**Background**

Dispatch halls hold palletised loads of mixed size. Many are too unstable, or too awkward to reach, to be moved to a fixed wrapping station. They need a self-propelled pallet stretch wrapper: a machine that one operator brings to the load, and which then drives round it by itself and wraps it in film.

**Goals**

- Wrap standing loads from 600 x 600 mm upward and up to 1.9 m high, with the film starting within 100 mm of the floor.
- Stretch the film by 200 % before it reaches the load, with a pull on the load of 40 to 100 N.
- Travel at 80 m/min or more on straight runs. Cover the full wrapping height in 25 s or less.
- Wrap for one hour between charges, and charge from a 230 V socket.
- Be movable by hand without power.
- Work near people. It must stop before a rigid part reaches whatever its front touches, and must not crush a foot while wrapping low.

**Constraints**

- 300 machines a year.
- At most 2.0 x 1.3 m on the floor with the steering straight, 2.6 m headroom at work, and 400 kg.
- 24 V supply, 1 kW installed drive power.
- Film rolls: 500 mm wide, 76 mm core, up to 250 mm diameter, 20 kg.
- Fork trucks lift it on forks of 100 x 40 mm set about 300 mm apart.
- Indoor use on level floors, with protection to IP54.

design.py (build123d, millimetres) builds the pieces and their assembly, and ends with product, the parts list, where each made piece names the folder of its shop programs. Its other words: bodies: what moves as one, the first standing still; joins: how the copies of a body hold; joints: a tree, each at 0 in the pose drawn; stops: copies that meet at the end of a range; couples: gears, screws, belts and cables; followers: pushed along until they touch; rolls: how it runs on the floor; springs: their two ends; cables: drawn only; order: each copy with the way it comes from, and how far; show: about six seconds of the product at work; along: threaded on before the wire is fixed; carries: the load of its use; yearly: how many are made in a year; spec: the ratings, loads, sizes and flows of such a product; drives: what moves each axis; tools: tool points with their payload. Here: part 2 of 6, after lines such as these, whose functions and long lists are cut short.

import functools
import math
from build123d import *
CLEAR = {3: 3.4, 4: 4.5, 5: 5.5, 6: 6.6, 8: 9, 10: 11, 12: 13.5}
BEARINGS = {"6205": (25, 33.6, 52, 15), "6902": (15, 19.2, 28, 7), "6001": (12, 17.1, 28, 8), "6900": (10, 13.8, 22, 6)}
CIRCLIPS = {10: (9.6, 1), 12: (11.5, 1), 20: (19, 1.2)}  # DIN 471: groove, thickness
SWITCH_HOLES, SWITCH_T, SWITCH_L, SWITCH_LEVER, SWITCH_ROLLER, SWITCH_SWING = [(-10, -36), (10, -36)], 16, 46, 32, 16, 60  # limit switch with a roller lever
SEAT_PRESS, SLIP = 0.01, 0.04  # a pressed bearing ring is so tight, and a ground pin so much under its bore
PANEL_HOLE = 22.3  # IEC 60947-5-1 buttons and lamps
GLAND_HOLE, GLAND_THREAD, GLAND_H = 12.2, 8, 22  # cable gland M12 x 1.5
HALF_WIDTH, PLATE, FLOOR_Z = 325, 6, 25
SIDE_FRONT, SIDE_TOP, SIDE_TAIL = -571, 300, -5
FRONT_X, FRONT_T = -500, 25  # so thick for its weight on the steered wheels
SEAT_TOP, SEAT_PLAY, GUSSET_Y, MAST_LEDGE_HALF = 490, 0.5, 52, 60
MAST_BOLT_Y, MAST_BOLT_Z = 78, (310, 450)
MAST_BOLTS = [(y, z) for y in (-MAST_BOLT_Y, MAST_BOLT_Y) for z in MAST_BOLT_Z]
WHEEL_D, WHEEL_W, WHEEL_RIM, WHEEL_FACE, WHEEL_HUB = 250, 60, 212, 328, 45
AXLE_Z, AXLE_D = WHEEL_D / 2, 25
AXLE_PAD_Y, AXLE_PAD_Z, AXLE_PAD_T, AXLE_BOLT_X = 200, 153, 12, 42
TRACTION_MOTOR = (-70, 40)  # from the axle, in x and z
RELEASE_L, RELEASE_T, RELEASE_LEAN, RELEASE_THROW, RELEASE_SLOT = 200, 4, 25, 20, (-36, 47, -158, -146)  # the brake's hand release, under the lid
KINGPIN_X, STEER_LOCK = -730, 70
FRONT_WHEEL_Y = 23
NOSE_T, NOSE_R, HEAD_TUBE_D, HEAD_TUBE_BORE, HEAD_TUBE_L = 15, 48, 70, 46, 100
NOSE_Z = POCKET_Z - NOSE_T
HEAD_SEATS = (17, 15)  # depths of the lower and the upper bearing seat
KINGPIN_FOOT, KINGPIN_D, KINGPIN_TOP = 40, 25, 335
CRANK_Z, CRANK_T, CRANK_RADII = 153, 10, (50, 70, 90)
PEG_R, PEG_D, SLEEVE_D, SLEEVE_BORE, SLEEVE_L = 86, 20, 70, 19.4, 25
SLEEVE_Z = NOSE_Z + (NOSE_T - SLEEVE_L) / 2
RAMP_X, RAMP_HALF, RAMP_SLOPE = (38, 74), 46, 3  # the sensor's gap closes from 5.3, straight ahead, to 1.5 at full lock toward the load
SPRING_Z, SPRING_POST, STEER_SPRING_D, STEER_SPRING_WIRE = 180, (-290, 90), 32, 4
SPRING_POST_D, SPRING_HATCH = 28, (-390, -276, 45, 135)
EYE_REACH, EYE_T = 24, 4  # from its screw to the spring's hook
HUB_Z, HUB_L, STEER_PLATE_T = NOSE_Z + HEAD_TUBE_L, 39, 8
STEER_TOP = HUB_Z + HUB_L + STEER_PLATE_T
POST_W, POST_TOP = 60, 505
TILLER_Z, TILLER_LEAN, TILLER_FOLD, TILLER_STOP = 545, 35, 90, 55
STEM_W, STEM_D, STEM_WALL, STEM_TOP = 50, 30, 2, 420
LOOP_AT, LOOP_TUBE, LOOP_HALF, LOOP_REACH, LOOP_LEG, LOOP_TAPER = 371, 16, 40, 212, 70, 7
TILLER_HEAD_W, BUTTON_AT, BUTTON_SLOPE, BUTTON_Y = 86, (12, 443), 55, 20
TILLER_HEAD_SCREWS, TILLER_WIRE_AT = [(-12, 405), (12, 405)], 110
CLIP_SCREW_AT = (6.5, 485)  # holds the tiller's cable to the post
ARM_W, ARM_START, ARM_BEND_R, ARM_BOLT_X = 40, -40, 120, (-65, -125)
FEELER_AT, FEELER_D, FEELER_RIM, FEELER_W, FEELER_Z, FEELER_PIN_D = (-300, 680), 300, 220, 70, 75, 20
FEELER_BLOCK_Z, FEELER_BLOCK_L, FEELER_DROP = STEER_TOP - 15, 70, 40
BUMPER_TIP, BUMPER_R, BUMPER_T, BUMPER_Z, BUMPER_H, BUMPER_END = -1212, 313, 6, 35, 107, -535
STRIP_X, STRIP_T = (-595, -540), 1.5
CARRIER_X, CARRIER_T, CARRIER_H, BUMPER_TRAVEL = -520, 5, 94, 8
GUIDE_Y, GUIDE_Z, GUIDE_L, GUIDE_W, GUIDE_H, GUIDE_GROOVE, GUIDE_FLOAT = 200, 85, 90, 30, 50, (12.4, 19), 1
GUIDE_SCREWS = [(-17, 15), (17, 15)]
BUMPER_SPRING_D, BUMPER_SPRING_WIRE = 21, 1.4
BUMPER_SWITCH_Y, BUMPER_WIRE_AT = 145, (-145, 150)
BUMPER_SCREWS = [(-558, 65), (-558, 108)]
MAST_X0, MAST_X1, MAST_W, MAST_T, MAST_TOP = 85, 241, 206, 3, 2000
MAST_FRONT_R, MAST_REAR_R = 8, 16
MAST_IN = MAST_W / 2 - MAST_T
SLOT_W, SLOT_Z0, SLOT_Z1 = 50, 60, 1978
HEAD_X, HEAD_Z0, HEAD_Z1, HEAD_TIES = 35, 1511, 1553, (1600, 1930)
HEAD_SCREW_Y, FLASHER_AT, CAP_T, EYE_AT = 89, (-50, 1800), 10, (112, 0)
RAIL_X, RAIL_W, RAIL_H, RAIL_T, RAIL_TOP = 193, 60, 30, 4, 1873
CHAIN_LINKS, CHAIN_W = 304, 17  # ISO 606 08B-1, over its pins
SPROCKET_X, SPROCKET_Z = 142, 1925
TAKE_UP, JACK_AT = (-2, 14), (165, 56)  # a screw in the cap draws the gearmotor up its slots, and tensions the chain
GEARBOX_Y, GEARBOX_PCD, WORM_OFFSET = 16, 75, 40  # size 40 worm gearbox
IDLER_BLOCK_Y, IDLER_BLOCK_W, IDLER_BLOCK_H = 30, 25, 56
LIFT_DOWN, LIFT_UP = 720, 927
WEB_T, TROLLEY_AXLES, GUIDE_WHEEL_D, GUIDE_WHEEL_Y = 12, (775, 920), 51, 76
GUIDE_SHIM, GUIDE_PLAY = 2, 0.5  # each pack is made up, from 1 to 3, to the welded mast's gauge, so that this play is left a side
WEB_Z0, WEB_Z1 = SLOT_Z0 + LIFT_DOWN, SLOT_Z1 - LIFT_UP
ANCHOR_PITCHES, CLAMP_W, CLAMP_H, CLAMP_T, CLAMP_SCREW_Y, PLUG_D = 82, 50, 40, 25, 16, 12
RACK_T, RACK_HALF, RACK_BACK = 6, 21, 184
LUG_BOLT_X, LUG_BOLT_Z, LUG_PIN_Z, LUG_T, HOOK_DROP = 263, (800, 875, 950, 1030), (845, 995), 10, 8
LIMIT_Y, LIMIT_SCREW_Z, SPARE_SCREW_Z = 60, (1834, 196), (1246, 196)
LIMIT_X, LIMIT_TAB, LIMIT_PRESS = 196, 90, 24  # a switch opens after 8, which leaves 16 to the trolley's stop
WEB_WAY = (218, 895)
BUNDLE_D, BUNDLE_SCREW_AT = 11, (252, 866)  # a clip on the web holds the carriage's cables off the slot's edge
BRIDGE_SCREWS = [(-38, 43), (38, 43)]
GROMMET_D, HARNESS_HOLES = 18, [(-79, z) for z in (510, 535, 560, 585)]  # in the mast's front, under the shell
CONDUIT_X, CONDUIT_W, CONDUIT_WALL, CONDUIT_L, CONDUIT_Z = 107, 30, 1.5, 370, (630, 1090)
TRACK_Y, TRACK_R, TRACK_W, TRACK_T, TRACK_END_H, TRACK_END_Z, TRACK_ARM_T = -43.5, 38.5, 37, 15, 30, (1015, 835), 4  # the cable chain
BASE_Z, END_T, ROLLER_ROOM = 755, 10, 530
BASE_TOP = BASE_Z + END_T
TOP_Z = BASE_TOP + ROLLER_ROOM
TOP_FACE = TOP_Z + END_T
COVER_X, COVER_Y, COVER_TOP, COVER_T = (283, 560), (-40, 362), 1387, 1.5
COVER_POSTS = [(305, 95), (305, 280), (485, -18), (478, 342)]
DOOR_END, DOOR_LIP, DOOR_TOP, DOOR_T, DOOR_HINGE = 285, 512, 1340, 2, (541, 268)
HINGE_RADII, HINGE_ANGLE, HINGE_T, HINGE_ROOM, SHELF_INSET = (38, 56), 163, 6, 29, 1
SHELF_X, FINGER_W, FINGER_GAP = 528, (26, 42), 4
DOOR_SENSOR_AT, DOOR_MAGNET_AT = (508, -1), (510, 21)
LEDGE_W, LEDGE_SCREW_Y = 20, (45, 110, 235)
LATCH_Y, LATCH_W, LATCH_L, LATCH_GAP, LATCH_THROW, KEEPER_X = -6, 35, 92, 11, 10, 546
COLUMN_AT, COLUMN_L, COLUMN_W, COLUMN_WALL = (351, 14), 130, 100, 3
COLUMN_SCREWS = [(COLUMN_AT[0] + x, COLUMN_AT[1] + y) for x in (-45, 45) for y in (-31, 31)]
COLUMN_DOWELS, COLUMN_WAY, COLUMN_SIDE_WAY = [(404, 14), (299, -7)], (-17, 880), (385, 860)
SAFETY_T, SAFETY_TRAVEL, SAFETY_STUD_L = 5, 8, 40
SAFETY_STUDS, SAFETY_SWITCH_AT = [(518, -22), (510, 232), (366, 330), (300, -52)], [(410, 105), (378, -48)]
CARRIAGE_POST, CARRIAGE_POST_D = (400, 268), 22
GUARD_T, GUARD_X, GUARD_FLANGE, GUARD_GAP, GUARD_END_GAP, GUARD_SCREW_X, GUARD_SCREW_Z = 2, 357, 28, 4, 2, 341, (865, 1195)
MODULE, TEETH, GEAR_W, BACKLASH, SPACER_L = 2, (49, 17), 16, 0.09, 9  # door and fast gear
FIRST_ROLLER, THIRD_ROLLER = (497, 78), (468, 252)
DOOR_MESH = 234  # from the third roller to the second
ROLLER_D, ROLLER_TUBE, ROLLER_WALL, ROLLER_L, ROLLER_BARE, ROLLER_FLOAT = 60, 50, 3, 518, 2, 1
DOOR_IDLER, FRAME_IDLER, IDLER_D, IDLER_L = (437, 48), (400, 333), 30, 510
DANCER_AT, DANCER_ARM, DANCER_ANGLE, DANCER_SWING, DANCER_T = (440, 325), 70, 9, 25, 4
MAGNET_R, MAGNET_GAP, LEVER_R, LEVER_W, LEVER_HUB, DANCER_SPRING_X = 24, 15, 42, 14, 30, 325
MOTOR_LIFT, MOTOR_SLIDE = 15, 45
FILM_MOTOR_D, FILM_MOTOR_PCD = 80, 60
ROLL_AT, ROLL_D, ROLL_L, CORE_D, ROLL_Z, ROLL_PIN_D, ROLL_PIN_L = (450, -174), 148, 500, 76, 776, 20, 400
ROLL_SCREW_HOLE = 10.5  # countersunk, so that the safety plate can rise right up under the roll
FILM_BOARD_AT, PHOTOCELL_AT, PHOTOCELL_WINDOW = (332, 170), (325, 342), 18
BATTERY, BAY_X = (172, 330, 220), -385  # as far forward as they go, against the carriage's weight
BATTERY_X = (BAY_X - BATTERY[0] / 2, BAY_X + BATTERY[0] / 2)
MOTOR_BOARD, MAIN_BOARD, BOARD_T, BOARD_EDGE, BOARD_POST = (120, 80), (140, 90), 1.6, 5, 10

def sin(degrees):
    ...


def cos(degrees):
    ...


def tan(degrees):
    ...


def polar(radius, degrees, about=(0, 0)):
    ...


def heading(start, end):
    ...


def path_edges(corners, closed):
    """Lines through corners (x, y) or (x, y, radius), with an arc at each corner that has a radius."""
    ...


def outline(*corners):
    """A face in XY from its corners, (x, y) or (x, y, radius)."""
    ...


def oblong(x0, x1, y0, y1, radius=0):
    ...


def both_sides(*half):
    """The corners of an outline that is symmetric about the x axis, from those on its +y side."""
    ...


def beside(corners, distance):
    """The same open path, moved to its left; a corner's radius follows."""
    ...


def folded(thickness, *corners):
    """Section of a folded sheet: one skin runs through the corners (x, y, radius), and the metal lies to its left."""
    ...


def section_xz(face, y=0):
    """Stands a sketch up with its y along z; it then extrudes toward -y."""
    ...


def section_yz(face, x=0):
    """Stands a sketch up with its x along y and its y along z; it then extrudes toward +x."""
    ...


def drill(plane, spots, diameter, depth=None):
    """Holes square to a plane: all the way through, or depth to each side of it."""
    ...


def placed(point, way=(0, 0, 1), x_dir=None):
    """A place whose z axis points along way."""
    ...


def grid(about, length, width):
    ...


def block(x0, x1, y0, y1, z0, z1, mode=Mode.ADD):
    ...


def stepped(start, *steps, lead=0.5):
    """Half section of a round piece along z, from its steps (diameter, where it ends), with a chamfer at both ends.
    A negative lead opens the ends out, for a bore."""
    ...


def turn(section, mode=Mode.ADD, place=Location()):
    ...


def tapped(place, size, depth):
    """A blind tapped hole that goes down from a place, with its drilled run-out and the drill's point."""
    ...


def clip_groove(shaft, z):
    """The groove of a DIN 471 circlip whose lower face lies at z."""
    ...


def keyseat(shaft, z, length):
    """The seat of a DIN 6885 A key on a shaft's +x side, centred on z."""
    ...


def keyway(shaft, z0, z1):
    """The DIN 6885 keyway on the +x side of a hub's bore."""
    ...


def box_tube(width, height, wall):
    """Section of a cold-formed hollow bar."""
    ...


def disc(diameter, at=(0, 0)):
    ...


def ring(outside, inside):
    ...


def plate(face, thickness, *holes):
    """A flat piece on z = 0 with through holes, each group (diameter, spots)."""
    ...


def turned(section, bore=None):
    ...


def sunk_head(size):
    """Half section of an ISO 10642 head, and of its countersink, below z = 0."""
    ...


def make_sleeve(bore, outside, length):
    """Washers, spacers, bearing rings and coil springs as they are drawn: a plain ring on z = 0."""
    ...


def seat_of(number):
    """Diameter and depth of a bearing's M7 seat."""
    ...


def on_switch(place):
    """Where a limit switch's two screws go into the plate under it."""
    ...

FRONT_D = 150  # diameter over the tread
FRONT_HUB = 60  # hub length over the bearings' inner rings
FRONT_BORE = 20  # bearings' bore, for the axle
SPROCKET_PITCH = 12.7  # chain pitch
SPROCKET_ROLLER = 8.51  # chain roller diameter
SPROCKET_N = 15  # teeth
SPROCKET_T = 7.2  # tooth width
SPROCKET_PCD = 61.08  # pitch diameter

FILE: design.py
def make_head_tube():
    seat, (lower, upper) = seat_of("6205")[0], HEAD_SEATS
    return turned(stepped(0, (HEAD_TUBE_D, HEAD_TUBE_L), lead=1), stepped(0, (seat, lower), (HEAD_TUBE_BORE, HEAD_TUBE_L - upper), (seat, HEAD_TUBE_L), lead=-0.4))


def make_spring_post():
    top = SPRING_Z - EYE_T / 2 - FLOOR_Z - PLATE
    with BuildPart() as post:
        turn(stepped(0, (SPRING_POST_D, top), lead=1))
        tapped(Pos(0, 0, top), 8, 28)
    return post.part


def make_battery_angle():
    return plate(outline((0, 0), (25, 0), (25, 3), (3, 3), (3, 25), (0, 25)), BATTERY_X[1] - BATTERY_X[0] + BATTERY[0])


# ---------------------------------------------------------------- traction: bought units
HALF_SHAFT_Y, HALF_SHAFT_END = 258, WHEEL_FACE - 8
WHEEL_SEAT = HALF_SHAFT_END - WHEEL_HUB + 1


def make_transaxle():
    """Differential case with its two axle tubes and mounting pads, about the axle's middle."""
    with BuildPart() as case:
        turn(stepped(-HALF_SHAFT_Y, (45, 20), (80, 50), (140, 130), (80, 150), (45, HALF_SHAFT_Y), lead=2), place=placed((0, 0, 0), (0, 1, 0)))
        extrude(section_xz(disc(108, TRACTION_MOTOR), 122), 72)
        for y in (-AXLE_PAD_Y, AXLE_PAD_Y):
            block(-56, 56, y - 20, y + 20, AXLE_PAD_Z - AXLE_Z - AXLE_PAD_T, AXLE_PAD_Z - AXLE_Z)
            drill(Plane.XY.offset(AXLE_PAD_Z - AXLE_Z), [(-AXLE_BOLT_X, y), (AXLE_BOLT_X, y)], CLEAR[10], AXLE_PAD_T)
        for way in (-1, 1):
            drill(Plane.XZ.offset(way * HALF_SHAFT_Y), [(0, 0)], AXLE_D + 5.1, 130)
    return case.part


def make_traction_motor():
    return turned(stepped(0, (70, 34), (100, 170), lead=2))


def make_parking_brake():
    return turned(stepped(0, (87, 30), (50, 38), lead=1.5))


def make_brake_release():
    """Pushed to the rear, it lifts the brake off and stays there, and its switch bars the drive: the machine can then be pushed."""
    with BuildPart() as lever:
        extrude(disc(66), RELEASE_T)
        extrude(oblong(0, RELEASE_L, -8, 8, 8), RELEASE_T)
        drill(Plane.XY, [(0, 0)], 50.1)
    return lever.part


def make_half_shaft():
    with BuildPart() as shaft:
        turn(stepped(HALF_SHAFT_Y - 130, (AXLE_D + 5, WHEEL_SEAT), (AXLE_D, HALF_SHAFT_END)))
        keyseat(AXLE_D, HALF_SHAFT_END - 22, 32)
        tapped(Pos(0, 0, HALF_SHAFT_END), 10, 22)
    return shaft.part


def make_wheel_centre():
    """Dished disc, with z outward from the middle of the axle."""
    face, back, rim, boss = WHEEL_FACE, WHEEL_FACE - WHEEL_W, WHEEL_RIM / 2, WHEEL_SEAT + WHEEL_HUB
    with BuildPart() as centre:
        turn(section_xz(outline((AXLE_D / 2, WHEEL_SEAT), (26, WHEEL_SEAT), (28, face - 26, 6), (rim - 14, face - 26, 6), (rim - 11, back), (rim, back),
                                (rim, face), (rim - 11, face, 3), (rim - 14, face - 18, 4), (26, face - 13, 4), (23, boss, 2), (AXLE_D / 2, boss))))
        keyway(AXLE_D, back, face)
    return centre.part


def make_tyre():
    face, back = WHEEL_FACE, WHEEL_FACE - WHEEL_W
    return turned(section_xz(outline((WHEEL_RIM / 2, back), (WHEEL_D / 2, back + 2, 7), (WHEEL_D / 2, face - 2, 7), (WHEEL_RIM / 2, face))))


# ---------------------------------------------------------------- steering, about the foot of the kingpin
KINGPIN_SEAT, KINGPIN_KEY_Z, KINGPIN_KEY_L = NOSE_Z + 2, KINGPIN_TOP - 18, 32
FRONT_CLIP = FRONT_WHEEL_Y + FRONT_HUB + 0.1


def make_kingpin():
    """Only the lower bearing is pressed on; the upper one slides on, and is clamped."""
    with BuildPart() as pin:
        turn(stepped(FRONT_D / 2 - 25, (KINGPIN_FOOT, NOSE_Z - 1), (32, KINGPIN_SEAT), (KINGPIN_D + SEAT_PRESS, KINGPIN_SEAT + BEARINGS["6205"][3]),
                     (KINGPIN_D - 0.6, HUB_Z - BEARINGS["6205"][3] - 1), (KINGPIN_D - SEAT_PRESS, KINGPIN_TOP), lead=1))
        drill(Plane.XZ, [(0, FRONT_D / 2)], FRONT_BORE)
        drill(Plane.XY.offset(FRONT_D / 2 - 25), [(0, 0)], 8, 20)  # the axle's set screw
        keyseat(KINGPIN_D, KINGPIN_KEY_Z, KINGPIN_KEY_L)
        tapped(Pos(0, 0, KINGPIN_TOP), 10, 20)
    return pin.part


def make_kingpin_spacer():
    """Between the inner rings, so that the kingpin's screw does not load the balls."""
    length = HUB_Z - KINGPIN_SEAT - 2 * BEARINGS["6205"][3]
    return turned(stepped(0, (32, length)), stepped(0, (26, length), lead=0))


def make_front_axle():
    with BuildPart() as axle:
        turn(stepped(-FRONT_CLIP - 5, (FRONT_BORE - SLIP, FRONT_CLIP + 5), lead=1))
        clip_groove(FRONT_BORE, FRONT_CLIP)
        clip_groove(FRONT_BORE, -FRONT_CLIP - CIRCLIPS[FRONT_BORE][1])
    return axle.part


def crank_blank():
    """Its three holes set the spring's force: 45, 63 or 80 N at the feeler."""
    tip = CRANK_RADII[-1] + 14
    face = outline((RAMP_X[1], -RAMP_HALF, 20), (RAMP_X[1], RAMP_HALF, 20), (20, RAMP_HALF, 10), (14 - EYE_REACH, tip, 13), (-14 - EYE_REACH, tip, 13), (-14 - EYE_REACH, 32, 12),
                   (-PEG_R - 21, 22, 18), (-PEG_R - 21, -22, 18), (20, -RAMP_HALF, 20))
    return plate(face, CRANK_T, (KINGPIN_FOOT + 0.4, [(0, 0)]), (PEG_D + 0.3, [(-PEG_R, 0)]), (8, [(-EYE_REACH, r) for r in CRANK_RADII]))


def make_steering_crank():
    """Carries the stop peg and a ramp, on which the corner sensor reads the steering's angle."""
    ramp = outline((RAMP_HALF, CRANK_T), (-RAMP_HALF, CRANK_T), (-RAMP_HALF, CRANK_T - 2 * RAMP_HALF * tan(RAMP_SLOPE)))
    with BuildPart() as crank:
        add(crank_blank())
        extrude(section_yz(ramp, RAMP_X[0]), RAMP_X[1] - RAMP_X[0], mode=Mode.SUBTRACT)
    return crank.part


def make_stop_peg():
    return plate(disc(PEG_D), SLEEVE_Z + SLEEVE_L - CRANK_Z)


def make_stop_sleeve():
    """A buffer of 70 Shore A. It catches the steering when the tiller is let go, even from the far lock."""
    return make_sleeve(SLEEVE_BORE, SLEEVE_D, SLEEVE_L)


def spring_eye(reach, width, thickness, size, wire, hole):
    """A strap from a screw at the origin to the hook of a tension spring, whose wire lies at x = reach."""
    hook = reach + (wire - hole) / 2 + 0.2
    return plate(oblong(-width / 2, hook + width / 2, -width / 2, width / 2, width / 2), thickness, (CLEAR[size], [(0, 0)]), (hole, [(hook, 0)]))


def make_spring_eye():
    return spring_eye(EYE_REACH, 24, EYE_T, 8, STEER_SPRING_WIRE, 6)


STEER_SPRING_L = SPRING_POST[0] - EYE_REACH - KINGPIN_X


def make_steering_spring():
    """A coil spring is drawn as the room that it takes, from hook to hook."""
    return make_sleeve(STEER_SPRING_D - 2 * STEER_SPRING_WIRE, STEER_SPRING_D, STEER_SPRING_L)


def make_steering_hub():
    with BuildPart() as hub:
        turn(stepped(0, (33, 3), (50, HUB_L)))
        turn(stepped(0, (KINGPIN_D + 0.03, HUB_L), lead=-0.5), Mode.SUBTRACT)
        keyway(KINGPIN_D, 0, HUB_L)
    return hub.part


def make_steering_plate():
    half = POST_W / 2 + 9
    face = outline(*both_sides((half, half, 12), (-half, half, 20), (ARM_BOLT_X[1] - 20, ARM_W / 2 + 3, 10)))
    return plate(face, STEER_PLATE_T, (CLEAR[10], [(0, 0), *[(x, 0) for x in ARM_BOLT_X]]))


def make_steering_post():
    with BuildPart() as post:
        extrude(box_tube(POST_W, POST_W, 3), POST_TOP - STEER_TOP)
        drill(Plane.YZ.offset(POST_W / 2), [(CLIP_SCREW_AT[0], CLIP_SCREW_AT[1] - STEER_TOP)], 5, 5)
    return post.part


# the two bars on which the tiller comes to rest, in x and z from its pivot
TILLER_BARS = [polar(STEM_D / 2 + 6, -TILLER_LEAN, polar(TILLER_STOP, 90 - TILLER_LEAN)),
               polar(STEM_D / 2 + 6, 180 + TILLER_FOLD - TILLER_LEAN, polar(TILLER_STOP, 90 + TILLER_FOLD - TILLER_LEAN))]
TILLER_CLIP = POST_W / 2 + PLATE + 0.2


def make_tiller_cheek():
    foot, (rear, front) = POST_TOP - TILLER_Z - 35, TILLER_BARS
    face = outline((24, foot, 5), (24, -30, 20), (rear[0] + 22, rear[1] + 4, 14), (rear[0] + 2, rear[1] + 20, 14), (front[0] - 14, front[1] + 16, 14),
                   (front[0] - 18, front[1] - 12, 14), (-24, -35, 20), (-24, foot, 5))
    return plate(face, PLATE, (12.3, [(0, 0), *TILLER_BARS]))


def make_tiller_bar():
    return plate(disc(12), POST_W + 2 * PLATE)


def make_tiller_pin():
    with BuildPart() as pin:
        turn(stepped(-TILLER_CLIP - 4, (12, TILLER_CLIP + 4)))  # bright bar h9
        clip_groove(12, TILLER_CLIP)
        clip_groove(12, -TILLER_CLIP - CIRCLIPS[12][1])
    return pin.part


# ---------------------------------------------------------------- tiller, with z along its stem from the pivot
def make_tiller_stem():
    with BuildPart() as stem:
        extrude(Pos(0, 0, -25) * box_tube(STEM_D, STEM_W, STEM_WALL), STEM_TOP + 25)
        drill(Plane.XZ, [(0, 0)], 18.2)
        drill(Plane.XZ.offset(-STEM_W / 2), [(0, TILLER_WIRE_AT)], GLAND_HOLE, 5)
        drill(Plane.YZ.offset(-STEM_D / 2), TILLER_HEAD_SCREWS, CLEAR[4], 5)
    return stem.part


def make_tiller_bush():
    half = POST_W / 2 - 0.5
    return turned(stepped(-half, (18, half)), stepped(-half, (12.2, half), lead=-0.5))


def loop_path():
    """Centre line of one grip, outward from the stem's side."""
    leg, tip = LOOP_LEG, LOOP_REACH - STEM_W / 2
    end = LOOP_HALF - (tip - leg) * tan(LOOP_TAPER)
    radius = end / tan(45 - LOOP_TAPER / 2)
    return [(0, -LOOP_HALF), (leg, -LOOP_HALF, radius), (tip, -end, radius), (tip, end, radius), (leg, LOOP_HALF, radius), (0, LOOP_HALF)]


def make_tiller_loop():
    with BuildPart() as loop:
        sweep(placed((0, -LOOP_HALF, 0), (1, 0, 0)) * ring(LOOP_TUBE, LOOP_TUBE - 4), Wire(path_edges(loop_path(), False)))
    return loop.part


def make_tiller_neck():
    low, half = LOOP_AT - LOOP_HALF - 12, TILLER_HEAD_W / 2 + 6
    return plate(outline((-21, low), (21, low), (half, STEM_TOP - 20, 15), (half, STEM_TOP, 4), (-half, STEM_TOP, 4), (-half, STEM_TOP - 20, 15)), 3)


def button_places():
    return [placed((BUTTON_AT[0], y, BUTTON_AT[1]), (cos(BUTTON_SLOPE), 0, sin(BUTTON_SLOPE))) for y in (-BUTTON_Y, BUTTON_Y)]


def make_tiller_head():
    low, high = polar(21, BUTTON_SLOPE - 90, BUTTON_AT), polar(21, BUTTON_SLOPE + 90, BUTTON_AT)
    side = [(-20, STEM_TOP), (low[0] - 5, STEM_TOP), (*low, 6), (*high, 8), (-20, high[1] - 4, 8)]
    room = beside([side[-1][:2], *side, side[0]], 3)[1:-1]
    plug_x, plug_y = STEM_D / 2 - STEM_WALL - 0.3, STEM_W / 2 - STEM_WALL - 0.3
    with BuildPart() as head:
        extrude(section_xz(outline(*side)), TILLER_HEAD_W / 2, both=True)
        extrude(section_yz(oblong(-TILLER_HEAD_W / 2, TILLER_HEAD_W / 2, STEM_TOP - 30, high[1], 13)), 40, both=True, mode=Mode.INTERSECT)
        extrude(Pos(0, 0, STEM_TOP) * oblong(-plug_x, plug_x, -plug_y, plug_y, 2), -26)
        extrude(section_xz(outline(*room)), TILLER_HEAD_W / 2 - 9, both=True, mode=Mode.SUBTRACT)
        block(11.5 - plug_x, plug_x - 3, 3 - plug_y, plug_y - 3, STEM_TOP - 26, STEM_TOP + 4, Mode.SUBTRACT)
        for place in button_places():
            drill(place, [(0, 0)], 16.2, 5)
        drill(Plane.YZ.offset(-plug_x), TILLER_HEAD_SCREWS, 3.3, 12.5)
    return head.part


def make_travel_button():
    """Its two sprung barbs catch behind the 3 wall."""
    with BuildPart() as button:
        turn(section_xz(outline((0, -15), (8, -15), (8, 0), (12, 0), (12, 3, 1), (9, 3), (9, 5.5, 2), (0, 5.5))))
        extrude(section_xz(outline((7.5, -8), (8.6, -3.1), (-8.6, -3.1), (-7.5, -8))), 1.5, both=True)
    return button.part


# ---------------------------------------------------------------- feeler
FEELER_CLIPS = (FEELER_Z - 0.1 - CIRCLIPS[FEELER_PIN_D][1], FEELER_Z + FEELER_W + 0.1, FEELER_BLOCK_Z + FEELER_BLOCK_L + FEELER_DROP)
FEELER_RISE = FEELER_BLOCK_Z - FEELER_CLIPS[1] - CIRCLIPS[FEELER_PIN_D][1]


def arm_path():
    return [(ARM_START, 0), (FEELER_AT[0], 0, ARM_BEND_R), (FEELER_AT[0], FEELER_AT[1] - ARM_W / 2)]


def make_feeler_arm():
    with BuildPart() as arm:
        sweep(section_yz(box_tube(ARM_W, ARM_W, 3), ARM_START), Wire(path_edges(arm_path(), False)))
        drill(Plane.XY, [(x, 0) for x in ARM_BOLT_X], 18.2)
    return arm.part


def make_arm_sleeve():
    """Takes the bolt's force through the hollow arm."""
    return make_sleeve(11, 18, ARM_W)


def make_feeler_block():
    with BuildPart() as guide:
        extrude(oblong(-25, 25, -ARM_W / 2, ARM_W / 2), FEELER_BLOCK_L)
        drill(Plane.XY, [(0, 0)], FEELER_PIN_D + 0.2)
        drill(Plane.YZ.offset(-25), [(0, FEELER_BLOCK_L / 2)], 8, 20)
    return guide.part


def make_feeler_centre():
    """The centre of a bought wheel on two ball bearings; one end of the hub lies on z = 0."""
    middle, rim = FEELER_W / 2, FEELER_RIM / 2
    half = [(17.05, 1), (28.5, 1), (28.5, middle - 3), (rim - 6, middle - 3), (rim - 6, 3), (rim, 3)]
    return turned(section_xz(outline(*half, *[(r, FEELER_W - z) for r, z in reversed(half)])))


def make_feeler_tread():
    return turned(section_xz(outline((FEELER_RIM / 2, 2), (FEELER_D / 2, 2, 20), (FEELER_D / 2, FEELER_W - 2, 20), (FEELER_RIM / 2, FEELER_W - 2))))


def make_feeler_bearings():
    return turned(stepped(0, (28, 1), (34, FEELER_W - 1), (28, FEELER_W), lead=0), stepped(0, (FEELER_PIN_D, FEELER_W), lead=0))


def make_feeler_pin():
    with BuildPart() as pin:
        turn(stepped(FEELER_CLIPS[0] - 4, (FEELER_PIN_D - SLIP, FEELER_CLIPS[2] + 5), lead=1))
        for z in FEELER_CLIPS:
            clip_groove(FEELER_PIN_D, z)
    return pin.part


# ---------------------------------------------------------------- bumper
# A push of about 95 N drives a plunger switch against the front plate, which forces both stop channels open. The hoop's tip has
# then given 37, and goes on giving: 125 are left to the feeler's arm, and 370 to the front wheels.
GUIDE_BLOCK_L, GUIDE_FACE = GUIDE_L + CARRIER_X - CARRIER_T - FRONT_X, GUIDE_Y - 6 - GUIDE_FLOAT + GUIDE_GROOVE[1]


def make_bumper_band():
    with BuildPart() as band:
        with BuildSketch(Plane.XY.offset(BUMPER_Z)):
            with Locations((BUMPER_TIP + 1000, 0)):
                SlotOverall(2000, 2 * BUMPER_R)
                SlotOverall(2000 - 2 * BUMPER_T, 2 * (BUMPER_R - BUMPER_T), mode=Mode.SUBTRACT)
        extrude(amount=BUMPER_H)
        split(bisect_by=Plane.YZ.offset(BUMPER_END), keep=Keep.BOTTOM)
        drill(Plane.XZ, BUMPER_SCREWS, 6.5)
    return band.part


def make_bumper_strip():
    """Clamps one end of the band over its whole height."""
    return plate(oblong(*STRIP_X, BUMPER_Z, BUMPER_Z + BUMPER_H, 4), STRIP_T, (CLEAR[5], BUMPER_SCREWS))


def make_bumper_carrier():
    half, tip = BUMPER_R - BUMPER_T, SIDE_FRONT - 2
    with BuildPart() as carrier:
        extrude(Pos(0, 0, BUMPER_Z) * folded(CARRIER_T, (tip, -half), (CARRIER_X, -half, 11), (CARRIER_X, half, 11), (tip, half)), CARRIER_H)
        drill(Plane.XZ, BUMPER_SCREWS, 5)
        drill(Plane.YZ, [(way * GUIDE_Y, GUIDE_Z) for way in (-1, 1)], 14.5)
        drill(Plane.YZ, [(way * BUMPER_SWITCH_Y, GUIDE_Z) for way in (-1, 1)], 12.2)
        drill(Plane.YZ, [(way * (GUIDE_FACE - y), GUIDE_Z + z) for way in (-1, 1) for z, y in GUIDE_SCREWS], 6)
    return carrier.part


def make_bumper_spring():
    return make_sleeve(BUMPER_SPRING_D - 2 * BUMPER_SPRING_WIRE, BUMPER_SPRING_D, FRONT_X - CARRIER_X)


def make_bumper_guide():
    """Slides on a shoulder screw. Its groove is open to the side, so that the carrier can slew without wedging."""
    width, depth = GUIDE_GROOVE
    with BuildPart() as guide:
        block(-GUIDE_H / 2, GUIDE_H / 2, -GUIDE_BLOCK_L / 2, GUIDE_BLOCK_L / 2, 0, GUIDE_W)
        block(-width / 2, width / 2, -GUIDE_L, GUIDE_L, 0, depth, Mode.SUBTRACT)
        drill(Plane.XZ, GUIDE_SCREWS, CLEAR[6])
    return guide.part


# ---------------------------------------------------------------- mast
SPROCKET_R, CHAIN_RUN = SPROCKET_PCD / 2, (CHAIN_LINKS - SPROCKET_N) / 2 * SPROCKET_PITCH
IDLER_Z, ANCHOR_Z = SPROCKET_Z - CHAIN_RUN, SPROCKET_Z - ANCHOR_PITCHES * SPROCKET_PITCH
GEARBOX_SCREWS = [polar(GEARBOX_PCD / 2, 45 + 90 * k, (SPROCKET_X, SPROCKET_Z)) for k in range(4)]
IDLER_BLOCK_SCREWS = [(IDLER_BLOCK_Y, IDLER_Z + z) for z in (-16, 16)]
TRACK_X = (MAST_X0 + MAST_T + TRACK_T / 2, MAST_X0 + MAST_T + TRACK_T / 2 + 2 * TRACK_R)
TRACK_SCREW_Y = (4 - TRACK_W / 2, TRACK_W / 2 - 4)
SPARE_SCREWS = [(-LIMIT_Y, z) for z in SPARE_SCREW_Z]  # they close the holes for the limit brackets' other places


def mast_half():
    """The folded half on the +y side, with the features that both halves have."""
    side, bend = MAST_W / 2, MAST_X0 + MAST_FRONT_R
    with BuildPart() as half:
        extrude(Pos(0, 0, FLOOR_Z) * folded(MAST_T, (MAST_X1, 0), (MAST_X1, side, MAST_REAR_R), (MAST_X0, side, MAST_FRONT_R), (MAST_X0, 0)), MAST_TOP - FLOOR_Z)
        block(0, bend, 0, side, HEAD_Z0 - 4, MAST_TOP, Mode.SUBTRACT)
        cheek = outline((bend, HEAD_Z0), (MAST_X0, HEAD_Z0), (HEAD_X, HEAD_Z1, 10), (HEAD_X, SLOT_Z1, 3), (MAST_X0 + MAST_T, SLOT_Z1), (MAST_X0 + MAST_T, MAST_TOP), (bend, MAST_TOP))
        extrude(section_xz(cheek, side), MAST_T)
        block(MAST_X1 - MAST_T, MAST_X1, 0, SLOT_W / 2, 0, SLOT_Z1, Mode.SUBTRACT)
        drill(Plane.YZ.offset(MAST_X0), [p for p in MAST_BOLTS if p[0] > 0], CLEAR[12], 5)
        drill(Plane.YZ.offset(MAST_X1), BRIDGE_SCREWS[1:], CLEAR[5], 5)
        drill(Plane.YZ.offset(MAST_X0), [(CLAMP_SCREW_Y, ANCHOR_Z)], PLUG_D, 5)  # a key reaches the chain clamp's screw
        block(MAST_X0, MAST_X0 + MAST_T, 0, MAST_LEDGE_HALF + 2, 0, FLOOR_Z + PLATE, Mode.SUBTRACT)
    return half.part


def limit_slot(y, z):
    """Sets a limit bracket."""
    half = CLEAR[5] / 2
    extrude(section_yz(oblong(y - half, y + half, z - half - 3, z + half + 3, half), MAST_X1), -MAST_T, mode=Mode.SUBTRACT)


def gearbox_slots():
    half = CLEAR[6] / 2
    return [oblong(x - half, x + half, z + TAKE_UP[0] - half, z + TAKE_UP[1] + half, half) for x, z in GEARBOX_SCREWS]


def make_mast_right():
    with BuildPart() as mast:
        add(mast_half())
        for slot in gearbox_slots():
            extrude(section_xz(slot, MAST_W / 2), MAST_T, mode=Mode.SUBTRACT)
        limit_slot(LIMIT_Y, LIMIT_SCREW_Z[1])
        drill(Plane.YZ.offset(MAST_X0), IDLER_BLOCK_SCREWS, CLEAR[8], 5)
    return mast.part


def make_mast_left():
    with BuildPart() as mast:
        add(mast_half())
        mirror(about=Plane.XZ, mode=Mode.REPLACE)
        limit_slot(-LIMIT_Y, LIMIT_SCREW_Z[0])
        drill(Plane.YZ.offset(MAST_X1), SPARE_SCREWS, 5, 5)
        drill(Plane.YZ.offset(MAST_X0), HARNESS_HOLES, GROMMET_D, 5)
        drill(Plane.YZ.offset(MAST_X0), [(TRACK_Y + y, TRACK_END_Z[0]) for y in TRACK_SCREW_Y], CLEAR[4], 5)
    return mast.part


def make_grommet():
    return turned(stepped(-1.5, (GROMMET_D + 4, 0), (GROMMET_D, MAST_T), (GROMMET_D + 1.5, MAST_T + 1.5), lead=0.7), stepped(-1.5, (12, MAST_T + 1.5), lead=0))


def make_blanking_plug():
    return turned(stepped(-1.5, (PLUG_D + 4, 0), (PLUG_D, MAST_T), (PLUG_D + 1.5, MAST_T + 1.5), lead=0.7))


def make_cable_conduit():
    return plate(box_tube(CONDUIT_W, CONDUIT_W, CONDUIT_WALL), CONDUIT_L)


def make_cable_chain_end():
    """An end link of the cable chain, with its strain relief; its back lies on z = 0. The links between are drawn as two cords."""
    with BuildPart() as end:
        block(-TRACK_W / 2, TRACK_W / 2, -TRACK_END_H / 2, TRACK_END_H / 2, 0, TRACK_T)
        block(8 - TRACK_W / 2, TRACK_W / 2 - 8, -TRACK_END_H, TRACK_END_H, 2.5, TRACK_T - 2.5, Mode.SUBTRACT)
        drill(Plane.XY, [(y, 0) for y in TRACK_SCREW_Y], 4)
    return end.part


def make_mast_rail():
    half = RAIL_W / 2
    return plate(outline((-half, 0), (half, 0), (half, RAIL_H), (half - RAIL_T, RAIL_H), (half - RAIL_T, RAIL_T), (RAIL_T - half, RAIL_T),
                         (RAIL_T - half, RAIL_H), (-half, RAIL_H)), RAIL_TOP - FLOOR_Z)


def make_mast_backing():
    return plate(oblong(-14, 14, MAST_BOLT_Z[0] - 25, MAST_BOLT_Z[1] + 25, 6), 12, (12, [(0, z) for z in MAST_BOLT_Z]))

def make_mast_cap():
    front, rear = MAST_X0 + MAST_T, MAST_X1 - MAST_T
    return plate(outline(*both_sides((front, MAST_IN), (rear, MAST_IN, MAST_REAR_R - MAST_T))), CAP_T, (10, [EYE_AT]), (CLEAR[8], [JACK_AT]))


def make_gearbox_plate():
    with BuildPart() as mount:
        extrude(oblong(SPROCKET_X - 48, SPROCKET_X + 70, RAIL_TOP + 4, MAST_TOP - CAP_T - 6, 5), PLATE)
        for slot in gearbox_slots():
            extrude(slot, PLATE, mode=Mode.SUBTRACT)
    return mount.part


def make_head_lug():
    return plate(oblong(HEAD_SCREW_Y - MAST_IN, MAST_IN - HEAD_SCREW_Y, -12, 12), PLATE, (5, [(0, 0)]))


def make_head_cover():
    corners = [(MAST_X0 + 2, SLOT_Z1), (HEAD_X, SLOT_Z1, 4), (HEAD_X, HEAD_Z1, 4), (MAST_X0 - 2, HEAD_Z0 + 2)]
    with BuildPart() as cover:
        extrude(section_xz(folded(2, *corners)), MAST_IN - 0.5, both=True)
        drill(Plane.YZ, [(y, z) for y in (-HEAD_SCREW_Y, HEAD_SCREW_Y) for z in HEAD_TIES], CLEAR[5])
        drill(Plane.YZ, [FLASHER_AT], PANEL_HOLE)
    return cover.part


def make_slot_bridge():
    return plate(oblong(-50, 50, FLOOR_Z, SLOT_Z0, 3), PLATE, (5, BRIDGE_SCREWS))


def make_eye_bolt():
    """DIN 580 M10. It hoists the mast alone (60 kg) on to the chassis; the whole machine goes by its fork pockets."""
    with BuildPart() as eye:
        turn(stepped(-17, (10, 0), (25, 6), (14, 12)))
        with Locations(placed((0, 0, 23), (0, 1, 0))):
            Torus(17.5, 5)
    return eye.part


def make_limit_bracket():
    """About its screw, on the inside of the mast's rear wall, where the rail keeps it square; its tab lies above."""
    t, edge, wide = 4, MAST_IN - RAIL_H - LIMIT_Y - 0.3, 18
    with BuildPart() as bracket:
        extrude(section_xz(folded(t, (0, -14), (0, LIMIT_TAB + t, 2 * t), (-32, LIMIT_TAB + t)), wide), wide + edge)
        block(-32, -10, wide, LIMIT_Y - WEB_T / 2 - SWITCH_T - 5.5, LIMIT_TAB, LIMIT_TAB + t)
        drill(Plane.YZ, [(0, 0)], 5)
    return bracket.part


# ---------------------------------------------------------------- lift
JACK_HOLE = (JACK_AT[0] - SPROCKET_X, -47, JACK_AT[1])


def make_lift_gearmotor():
    """Worm gearmotor about its output, z along the shaft from the plane of the chain, the motor toward +y."""
    near, far = GEARBOX_Y, MAST_IN - PLATE
    worm = placed((-WORM_OFFSET, 0, (near + far) / 2), (0, 1, 0))
    with BuildPart() as motor:
        extrude(Pos(0, 0, near) * oblong(-47, 50, -47, 50, 12), far - near)
        turn(stepped(-30, (60, 60), (76, 70), (60, 85), (74, 270), (52, 300), lead=2), place=worm)
        turn(stepped(near, (25.1, near + 19.9), (30.1, near + 60.1), lead=0), Mode.SUBTRACT)
        for x, z in GEARBOX_SCREWS:
            tapped(Pos(x - SPROCKET_X, SPROCKET_Z - z, far), 6, 12)
        tapped(placed(JACK_HOLE, (0, -1, 0)), 8, 28)
    return motor.part


def make_lift_shaft():
    with BuildPart() as shaft:
        turn(stepped(-24, (20, SPROCKET_T / 2), (25, GEARBOX_Y + 20), (30, GEARBOX_Y + 60)))
        keyseat(20, -10, 22)
        tapped(placed((0, 0, -24), (0, 0, -1)), 6, 14)
    return shaft.part


def sprocket_teeth():
    """Outline of an 08B sprocket, with a tooth gap on +x."""
    seat, tip, step = 0.505 * SPROCKET_ROLLER, SPROCKET_R + 2.4, 360 / SPROCKET_N
    edges = []
    for k in range(SPROCKET_N):
        centre = polar(SPROCKET_R, k * step)
        flanks = [polar(seat, k * step + 180 + a, centre) for a in (70, 0, -70)]
        tips = [polar(tip, (k + 0.5) * step + a) for a in (-1.6, 1.6)]
        following = polar(seat, (k + 1) * step + 250, polar(SPROCKET_R, (k + 1) * step))
        edges += [Edge.make_three_point_arc(*flanks), *[Edge.make_line(a, b) for a, b in zip([flanks[2], *tips], [*tips, following])]]
    return Face(Wire(edges))


def make_idler_sprocket():
    with BuildPart() as sprocket:
        extrude(sprocket_teeth(), 3.6, both=True)
        extrude(disc(40), 6, both=True)
        drill(Plane.XY, [(0, 0)], 22.1)
    return sprocket.part


def make_idler_bearing():
    return turned(stepped(-9, (22, 9), lead=0), stepped(-9, (12.1, 9), lead=0))


def make_chain():
    """A closed loop round the lift sprocket at the origin and the idler at +y. Its side plates and pin ends are drawn as two bands."""
    half_turn, rollers = SPROCKET_N / 2, []
    for k in range(CHAIN_LINKS):
        along = k % (CHAIN_LINKS / 2)
        x, y = polar(SPROCKET_R, -along * 180 / half_turn) if along <= half_turn else (-SPROCKET_R, (along - half_turn) * SPROCKET_PITCH)
        rollers.append((x, y) if k < CHAIN_LINKS / 2 else (-x, CHAIN_RUN - y))
    with BuildPart() as chain:
        with BuildSketch():
            with Locations((0, CHAIN_RUN / 2)):
                SlotCenterToCenter(CHAIN_RUN, 2 * SPROCKET_R + 11.8, rotation=90)
                SlotCenterToCenter(CHAIN_RUN, 2 * SPROCKET_R - 11.8, rotation=90, mode=Mode.SUBTRACT)
        extrude(amount=CHAIN_W / 2, both=True)
        Box(200, 5000, 7.75, mode=Mode.SUBTRACT)
        with Locations(*rollers):
            Cylinder(SPROCKET_ROLLER / 2, 7.75)
    return chain.part


def make_idler_block():
    """About the idler's axis, as it stands in the mast."""
    front = MAST_X0 + MAST_T - SPROCKET_X
    with BuildPart() as carrier:
        block(front, 16, IDLER_BLOCK_Y - IDLER_BLOCK_W / 2, IDLER_BLOCK_Y + IDLER_BLOCK_W / 2, -IDLER_BLOCK_H / 2, IDLER_BLOCK_H / 2)
        drill(Plane.XZ, [(0, 0)], 12)
        for y, z in IDLER_BLOCK_SCREWS:
            tapped(placed((front, y, z - IDLER_Z), (-1, 0, 0)), 8, 16)
    return carrier.part


# ---------------------------------------------------------------- trolley, at the lift's zero
LIMIT_REACH = LIMIT_TAB + LIMIT_PRESS - SWITCH_ROLLER / 2
LIMIT_Z = (LIMIT_SCREW_Z[0] + LIMIT_REACH - LIFT_UP, LIMIT_SCREW_Z[1] - LIMIT_REACH + LIFT_DOWN)
LIMIT_SWITCHES = [placed((LIMIT_X, -WEB_T / 2, LIMIT_Z[0]), (0, -1, 0), (1, 0, 0)), placed((LIMIT_X, WEB_T / 2, LIMIT_Z[1]), (0, 1, 0), (1, 0, 0))]
COLUMN_FRONT = COLUMN_AT[0] - COLUMN_L / 2


def make_trolley_web():
    front, rear, low = RAIL_X - 13, COLUMN_FRONT - 6, TROLLEY_AXLES[0] - 20
    face = outline((front, low, 5), (MAST_X1 - 14, low, 5), (MAST_X1 - 14, WEB_Z0, 3), (rear, WEB_Z0, 5), (rear, WEB_Z1, 5), (RAIL_X + 12, WEB_Z1, 5),
                   (front, LIMIT_Z[0] + 12, 10), (front, ANCHOR_Z + RACK_HALF + 6), (RACK_BACK, ANCHOR_Z + RACK_HALF + 2),
                   (RACK_BACK, ANCHOR_Z - RACK_HALF - 2), (front, ANCHOR_Z - RACK_HALF - 6))
    return plate(face, WEB_T, (16.3, [(RAIL_X, z) for z in TROLLEY_AXLES]), (8, [(LUG_BOLT_X, z) for z in LUG_BOLT_Z]), (10, [(LUG_BOLT_X, z) for z in LUG_PIN_Z]),
                 (4, [(p.X, p.Z) for place in LIMIT_SWITCHES for p in on_switch(place)]), (5, [BUNDLE_SCREW_AT]), (12, [WEB_WAY]))


def make_cable_chain_arm():
    """Welded to the web; it carries the moving end of the cable chain."""
    return plate(oblong(TRACK_Y - TRACK_W / 2 - 4, -WEB_T / 2, -TRACK_END_H / 2, TRACK_END_H / 2), TRACK_ARM_T, (CLEAR[4], [(TRACK_Y + y, 0) for y in TRACK_SCREW_Y]))


def make_trolley_axle():
    end = GUIDE_WHEEL_Y + GUIDE_SHIM + BEARINGS["6001"][3]
    return turned(stepped(-end, (12 + SEAT_PRESS, -GUIDE_WHEEL_Y), (16, GUIDE_WHEEL_Y), (12 + SEAT_PRESS, end)))


def make_guide_wheel():
    """Runs in the rail on a 6001 bearing; its closed end takes the side thrust."""
    width, radius, seat = MAST_IN - RAIL_T - GUIDE_WHEEL_Y - GUIDE_PLAY, GUIDE_WHEEL_D / 2, (BEARINGS["6001"][2] - 0.09) / 2
    with BuildPart() as wheel:
        turn(section_xz(outline((0, 0), (radius - 1, 0), (radius, 1), (radius, width - 3), (radius - 1.5, width - 1.5), (9, width - 1.5), (8, width), (0, width))))
        turn(section_xz(outline((0, 0), (seat + 0.5, 0), (seat, 0.5), (seat, 10), (11, 10), (11, 12), (0, 12))), Mode.SUBTRACT)
    return wheel.part


def make_chain_rack():
    """Welded to the web's edge; three of the chain's rollers lie between its teeth and carry the carriage."""
    chain, seat = SPROCKET_X + SPROCKET_R, SPROCKET_ROLLER / 2 + 0.1
    with BuildPart() as rack:
        extrude(oblong(chain - 3, RACK_BACK, -RACK_HALF, RACK_HALF), RACK_T)
        for z in (-SPROCKET_PITCH, 0, SPROCKET_PITCH):
            extrude(oblong(chain - 12, chain + seat, z - seat, z + seat, seat), RACK_T, mode=Mode.SUBTRACT)
    return rack.part


CLAMP_GROOVE = (CHAIN_W + 1, RACK_BACK - SPROCKET_X - SPROCKET_R + 6.2)


def make_chain_clamp():
    """Keeps the chain on the rack. Its groove goes over the chain's pins; the connecting link lies outside it."""
    width, depth = CLAMP_GROOVE
    with BuildPart() as jaw:
        block(-CLAMP_W / 2, CLAMP_W / 2, -CLAMP_H / 2, CLAMP_H / 2, 0, CLAMP_T)
        block(-width / 2, width / 2, -CLAMP_H, CLAMP_H, 0, depth, Mode.SUBTRACT)
        drill(Plane.XY, [(-CLAMP_SCREW_Y, 0), (CLAMP_SCREW_Y, 0)], CLEAR[6])
    return jaw.part


def make_chain_clamp_tapped():
    """One is welded to each side of the web, and takes a screw of the clamp."""
    return plate(oblong(WEB_T / 2, CLAMP_W / 2, -CLAMP_H / 2, CLAMP_H / 2), LUG_T, (6, [(CLAMP_SCREW_Y, 0)]))


# ---------------------------------------------------------------- carriage
# The door's idler and roller swing in between the frame's rollers, and lay the film in a W: 161 degrees round the slow roller,
# 157 round the door's, which runs 4 % faster, and 167 round the fast one.
SECOND_ROLLER = polar(MODULE * sum(TEETH) / 2, DOOR_MESH, THIRD_ROLLER)
ROLLERS = [FIRST_ROLLER, SECOND_ROLLER, THIRD_ROLLER]
PULLEYS = [COLUMN_AT, FIRST_ROLLER, THIRD_ROLLER]
FILM_MOTOR_SCREWS = [polar(FILM_MOTOR_PCD / 2, 90 * k, COLUMN_AT) for k in range(4)]
HINGE_SCREWS = [polar(radius, HINGE_ANGLE, DOOR_HINGE) for radius in HINGE_RADII]
DOOR_INSIDE = COVER_X[1] - DOOR_T
DOOR_SWITCH_SCREWS = [(x + d, y) for x, y in (DOOR_SENSOR_AT, DOOR_MAGNET_AT) for d in (-9, 9)]
DANCER_ROLLER = polar(DANCER_ARM, DANCER_ANGLE, DANCER_AT)
DANCER_PINS = [(DANCER_AT[0] + LEVER_W / 2 + 3, DANCER_AT[1] + 20), polar(LEVER_W / 2 + 3, 180 + DANCER_SWING, polar(20, 90 + DANCER_SWING, DANCER_AT))]
DANCER_SPRING_POST = (DANCER_SPRING_X, DANCER_AT[1] - LEVER_R)
HALL_AT = (DANCER_AT[0] + LEVER_W / 2 + MAGNET_GAP + 8, DANCER_AT[1] - MAGNET_R + 10)
SENSOR_SCREWS = [(x, y + d) for x, y in (HALL_AT, PHOTOCELL_AT) for d in (-9, 9)]
LEDGE_SCREWS = [(COVER_X[1] - DOOR_T - LEDGE_W / 2, y) for y in LEDGE_SCREW_Y]
LOWER_BEARING_Z, UPPER_BEARING_Z = BASE_TOP + SHELF_INSET - BEARINGS["6902"][3], TOP_Z - SHELF_INSET
GEAR_Z = UPPER_BEARING_Z + BEARINGS["6902"][3] + SPACER_L
FAST_GEAR_W = GEAR_W + 4
PULLEY_Z, PULLEY_L = GEAR_Z + FAST_GEAR_W, 28
SAFETY_Z = BASE_Z - HINGE_T - SAFETY_TRAVEL - SAFETY_T
MOTOR_PLATE_Z = TOP_FACE + MOTOR_LIFT
ROLLER_Z = BASE_TOP + (ROLLER_ROOM - ROLLER_L) / 2
ROLLER_TOP = ROLLER_Z + ROLLER_L
IDLER_ROLLER_Z = BASE_TOP + (ROLLER_ROOM - IDLER_L) / 2
LEFT_EDGE = COLUMN_AT[1] - COLUMN_W / 2
# the edge that both end plates turn to the door: the door shuts against the keeper, and its latch drops in behind
DOOR_EDGE = [(DOOR_INSIDE, LEFT_EDGE + 2, 2), (DOOR_INSIDE, 2, 2), (KEEPER_X, 2), (KEEPER_X, -17), (531, -17), (531, 3, 2), (SHELF_X - FINGER_GAP, 3)]


def door_fingers(grow=0.0):
    """The shelf's two fingers, which carry the door's idler and roller. They are arcs about the hinge, and swing out of the end plate's slots."""
    with BuildSketch(mode=Mode.PRIVATE) as fingers:
        for tip, width in zip((DOOR_IDLER, SECOND_ROLLER), FINGER_W):
            radius, start = math.dist(DOOR_HINGE, tip), heading(DOOR_HINGE, tip)
            end = -90 - math.degrees(math.asin((DOOR_HINGE[0] - SHELF_X - 1) / radius))
            SlotArc(Edge.make_three_point_arc(*[polar(radius, a, DOOR_HINGE) for a in (start, (start + end) / 2, end)]), width + 2 * grow)
    return fingers.sketch


def door_room():
    extrude(door_fingers(FINGER_GAP), END_T, dir=(0, 0, 1), mode=Mode.SUBTRACT)
    drill(Plane.XY, [DOOR_HINGE], 2 * HINGE_ROOM)


def board_holes(about, size):
    return grid(about, size[0] - 2 * BOARD_EDGE, size[1] - 2 * BOARD_EDGE)


def bearing_seat(spots, face, way, depth):
    """Seats for 6902 bearings in the face at z = face, which looks along way, with a lip for the outer ring."""
    radius = seat_of("6902")[0] / 2
    for spot in spots:
        seat = outline((0, 0), (radius + 0.4, 0), (radius, -0.4), (radius, -depth), (12, -depth), (12, -END_T), (0, -END_T))
        turn(section_xz(seat), Mode.SUBTRACT, placed((*spot, face), (0, 0, way)))


def base_corners(*door_side):
    x, y = ROLL_AT
    front, left = COLUMN_FRONT - 2, LEFT_EDGE - 28
    return [(front, left, 8), (x - 85, left, 20), (x - 58, y - 60, 50), (x + 58, y - 60, 50), (x + 52, LEFT_EDGE + 2, 4), *door_side,
            (470, 312, 10), (460, 352, 12), (352, 352, 15), (352, 110, 40), (front, COLUMN_AT[1] + COLUMN_W / 2 + 8, 5)]


def make_base_plate():
    with BuildPart() as base:
        add(plate(outline(*base_corners(*DOOR_EDGE, (SHELF_X - FINGER_GAP, 308, 4))), END_T, (CLEAR[10], [CARRIAGE_POST]), (CLEAR[8], COLUMN_SCREWS), (6, COLUMN_DOWELS),
                  (CLEAR[6], [FRAME_IDLER, *HINGE_SCREWS]), (14, [DANCER_AT]), (7, SAFETY_STUDS), (12.2, SAFETY_SWITCH_AT), (60, [COLUMN_AT]), (ROLL_SCREW_HOLE, [ROLL_AT])))
        turn(sunk_head(10), Mode.SUBTRACT, placed((*ROLL_AT, 0), (0, 0, -1)))
        door_room()
        bearing_seat([FIRST_ROLLER, THIRD_ROLLER], END_T, 1, BASE_TOP - LOWER_BEARING_Z)
    return base.part


def make_safety_plate():
    """Hangs loose under the carriage on four studs. Wherever a foot meets it, about 25 N lift or tilt it on to the switch under the
    rollers or the one beside the roll, which bars the way down; the way up stays free."""
    return plate(outline(*base_corners((COVER_X[1], LEFT_EDGE + 2, 4), (COVER_X[1], 308, 20))), SAFETY_T, (6, SAFETY_STUDS))


def motor_hole():
    """Room for the film motor, and beside it for its cables."""
    extrude(disc(FILM_MOTOR_D + 5, COLUMN_AT), END_T, mode=Mode.SUBTRACT)
    extrude(oblong(COLUMN_FRONT + 8, COLUMN_AT[0], COLUMN_AT[1] - 14, COLUMN_AT[1] + 14, 5), END_T, mode=Mode.SUBTRACT)


def make_top_plate():
    """With the door's shelf it closes the gears off from below."""
    front, right = COLUMN_FRONT, COVER_Y[1] - 4
    corners = [(front, LEFT_EDGE, 4), (500, LEFT_EDGE), (505, LEFT_EDGE + 2), *DOOR_EDGE, (SHELF_X - FINGER_GAP, DOOR_HINGE[1] + HINGE_ROOM + 1), (COVER_X[1] - 4, DOOR_HINGE[1] + HINGE_ROOM + 1, 3),
               (COVER_X[1] - 4, right, 3), (front, right, 4)]
    with BuildPart() as top:
        add(plate(outline(*corners), END_T, (CLEAR[8], COLUMN_SCREWS), (CLEAR[10], [CARRIAGE_POST]), (CLEAR[6], [FRAME_IDLER, *HINGE_SCREWS]), (14, [DANCER_AT]),
                  (6, COLUMN_DOWELS + DANCER_PINS), (5, COVER_POSTS), (4, [DANCER_SPRING_POST]),
                  (3, SENSOR_SCREWS + DOOR_SWITCH_SCREWS[:2] + board_holes(FILM_BOARD_AT, MOTOR_BOARD[::-1]))))
        door_room()
        motor_hole()
        middle = DANCER_ANGLE + DANCER_SWING / 2
        extrude(Location((*polar(DANCER_ARM - 0.8, middle, DANCER_AT), 0), middle) * oblong(-7.5, 7.5, -23, 40, 7.5), END_T, mode=Mode.SUBTRACT)  # the dancer's screw swings here
        bearing_seat([FIRST_ROLLER, THIRD_ROLLER], 0, -1, BEARINGS["6902"][3] - SHELF_INSET)
    return top.part


def make_column():
    with BuildPart() as column:
        extrude(box_tube(COLUMN_L, COLUMN_W, COLUMN_WALL), ROLLER_ROOM - 2 * END_T)
        drill(Plane.YZ.offset(-COLUMN_L / 2), [(COLUMN_WAY[0] - COLUMN_AT[1], COLUMN_WAY[1] - BASE_TOP - END_T)], GROMMET_D, 6)
        drill(Plane.XZ, [(COLUMN_SIDE_WAY[0] - COLUMN_AT[0], COLUMN_SIDE_WAY[1] - BASE_TOP - END_T)], GROMMET_D)
        drill(Plane.XZ.offset(-COLUMN_W / 2), [(GUARD_SCREW_X - COLUMN_AT[0], z - BASE_TOP - END_T) for z in GUARD_SCREW_Z], 5, 6)
    return column.part


def make_column_cap():
    x, y = COLUMN_AT
    with BuildPart() as cap:
        add(plate(oblong(x - COLUMN_L / 2, x + COLUMN_L / 2, y - COLUMN_W / 2, y + COLUMN_W / 2, 4.5), END_T, (8, COLUMN_SCREWS), (6, COLUMN_DOWELS)))
        motor_hole()
    return cap.part


def make_carriage_lug():
    """Its two slots hook over the web's pins, and hold the carriage while its bolts go in."""
    front, half = MAST_X1 + 6, 5.1
    with BuildPart() as lug:
        add(plate(oblong(front, COLUMN_FRONT, WEB_Z0, WEB_Z1), LUG_T, (CLEAR[8], [(LUG_BOLT_X, z) for z in LUG_BOLT_Z])))
        for z in LUG_PIN_Z:
            way_in = z - HOOK_DROP
            slot = outline((front - 1, way_in - half - 1), (LUG_BOLT_X + half, way_in - half - 1, half), (LUG_BOLT_X + half, z + 5, half), (LUG_BOLT_X - half, z + 5, half),
                           (LUG_BOLT_X - half, way_in + half + 0.5, 1), (front - 1, way_in + half + 0.5))
            extrude(slot, LUG_T, mode=Mode.SUBTRACT)
    return lug.part
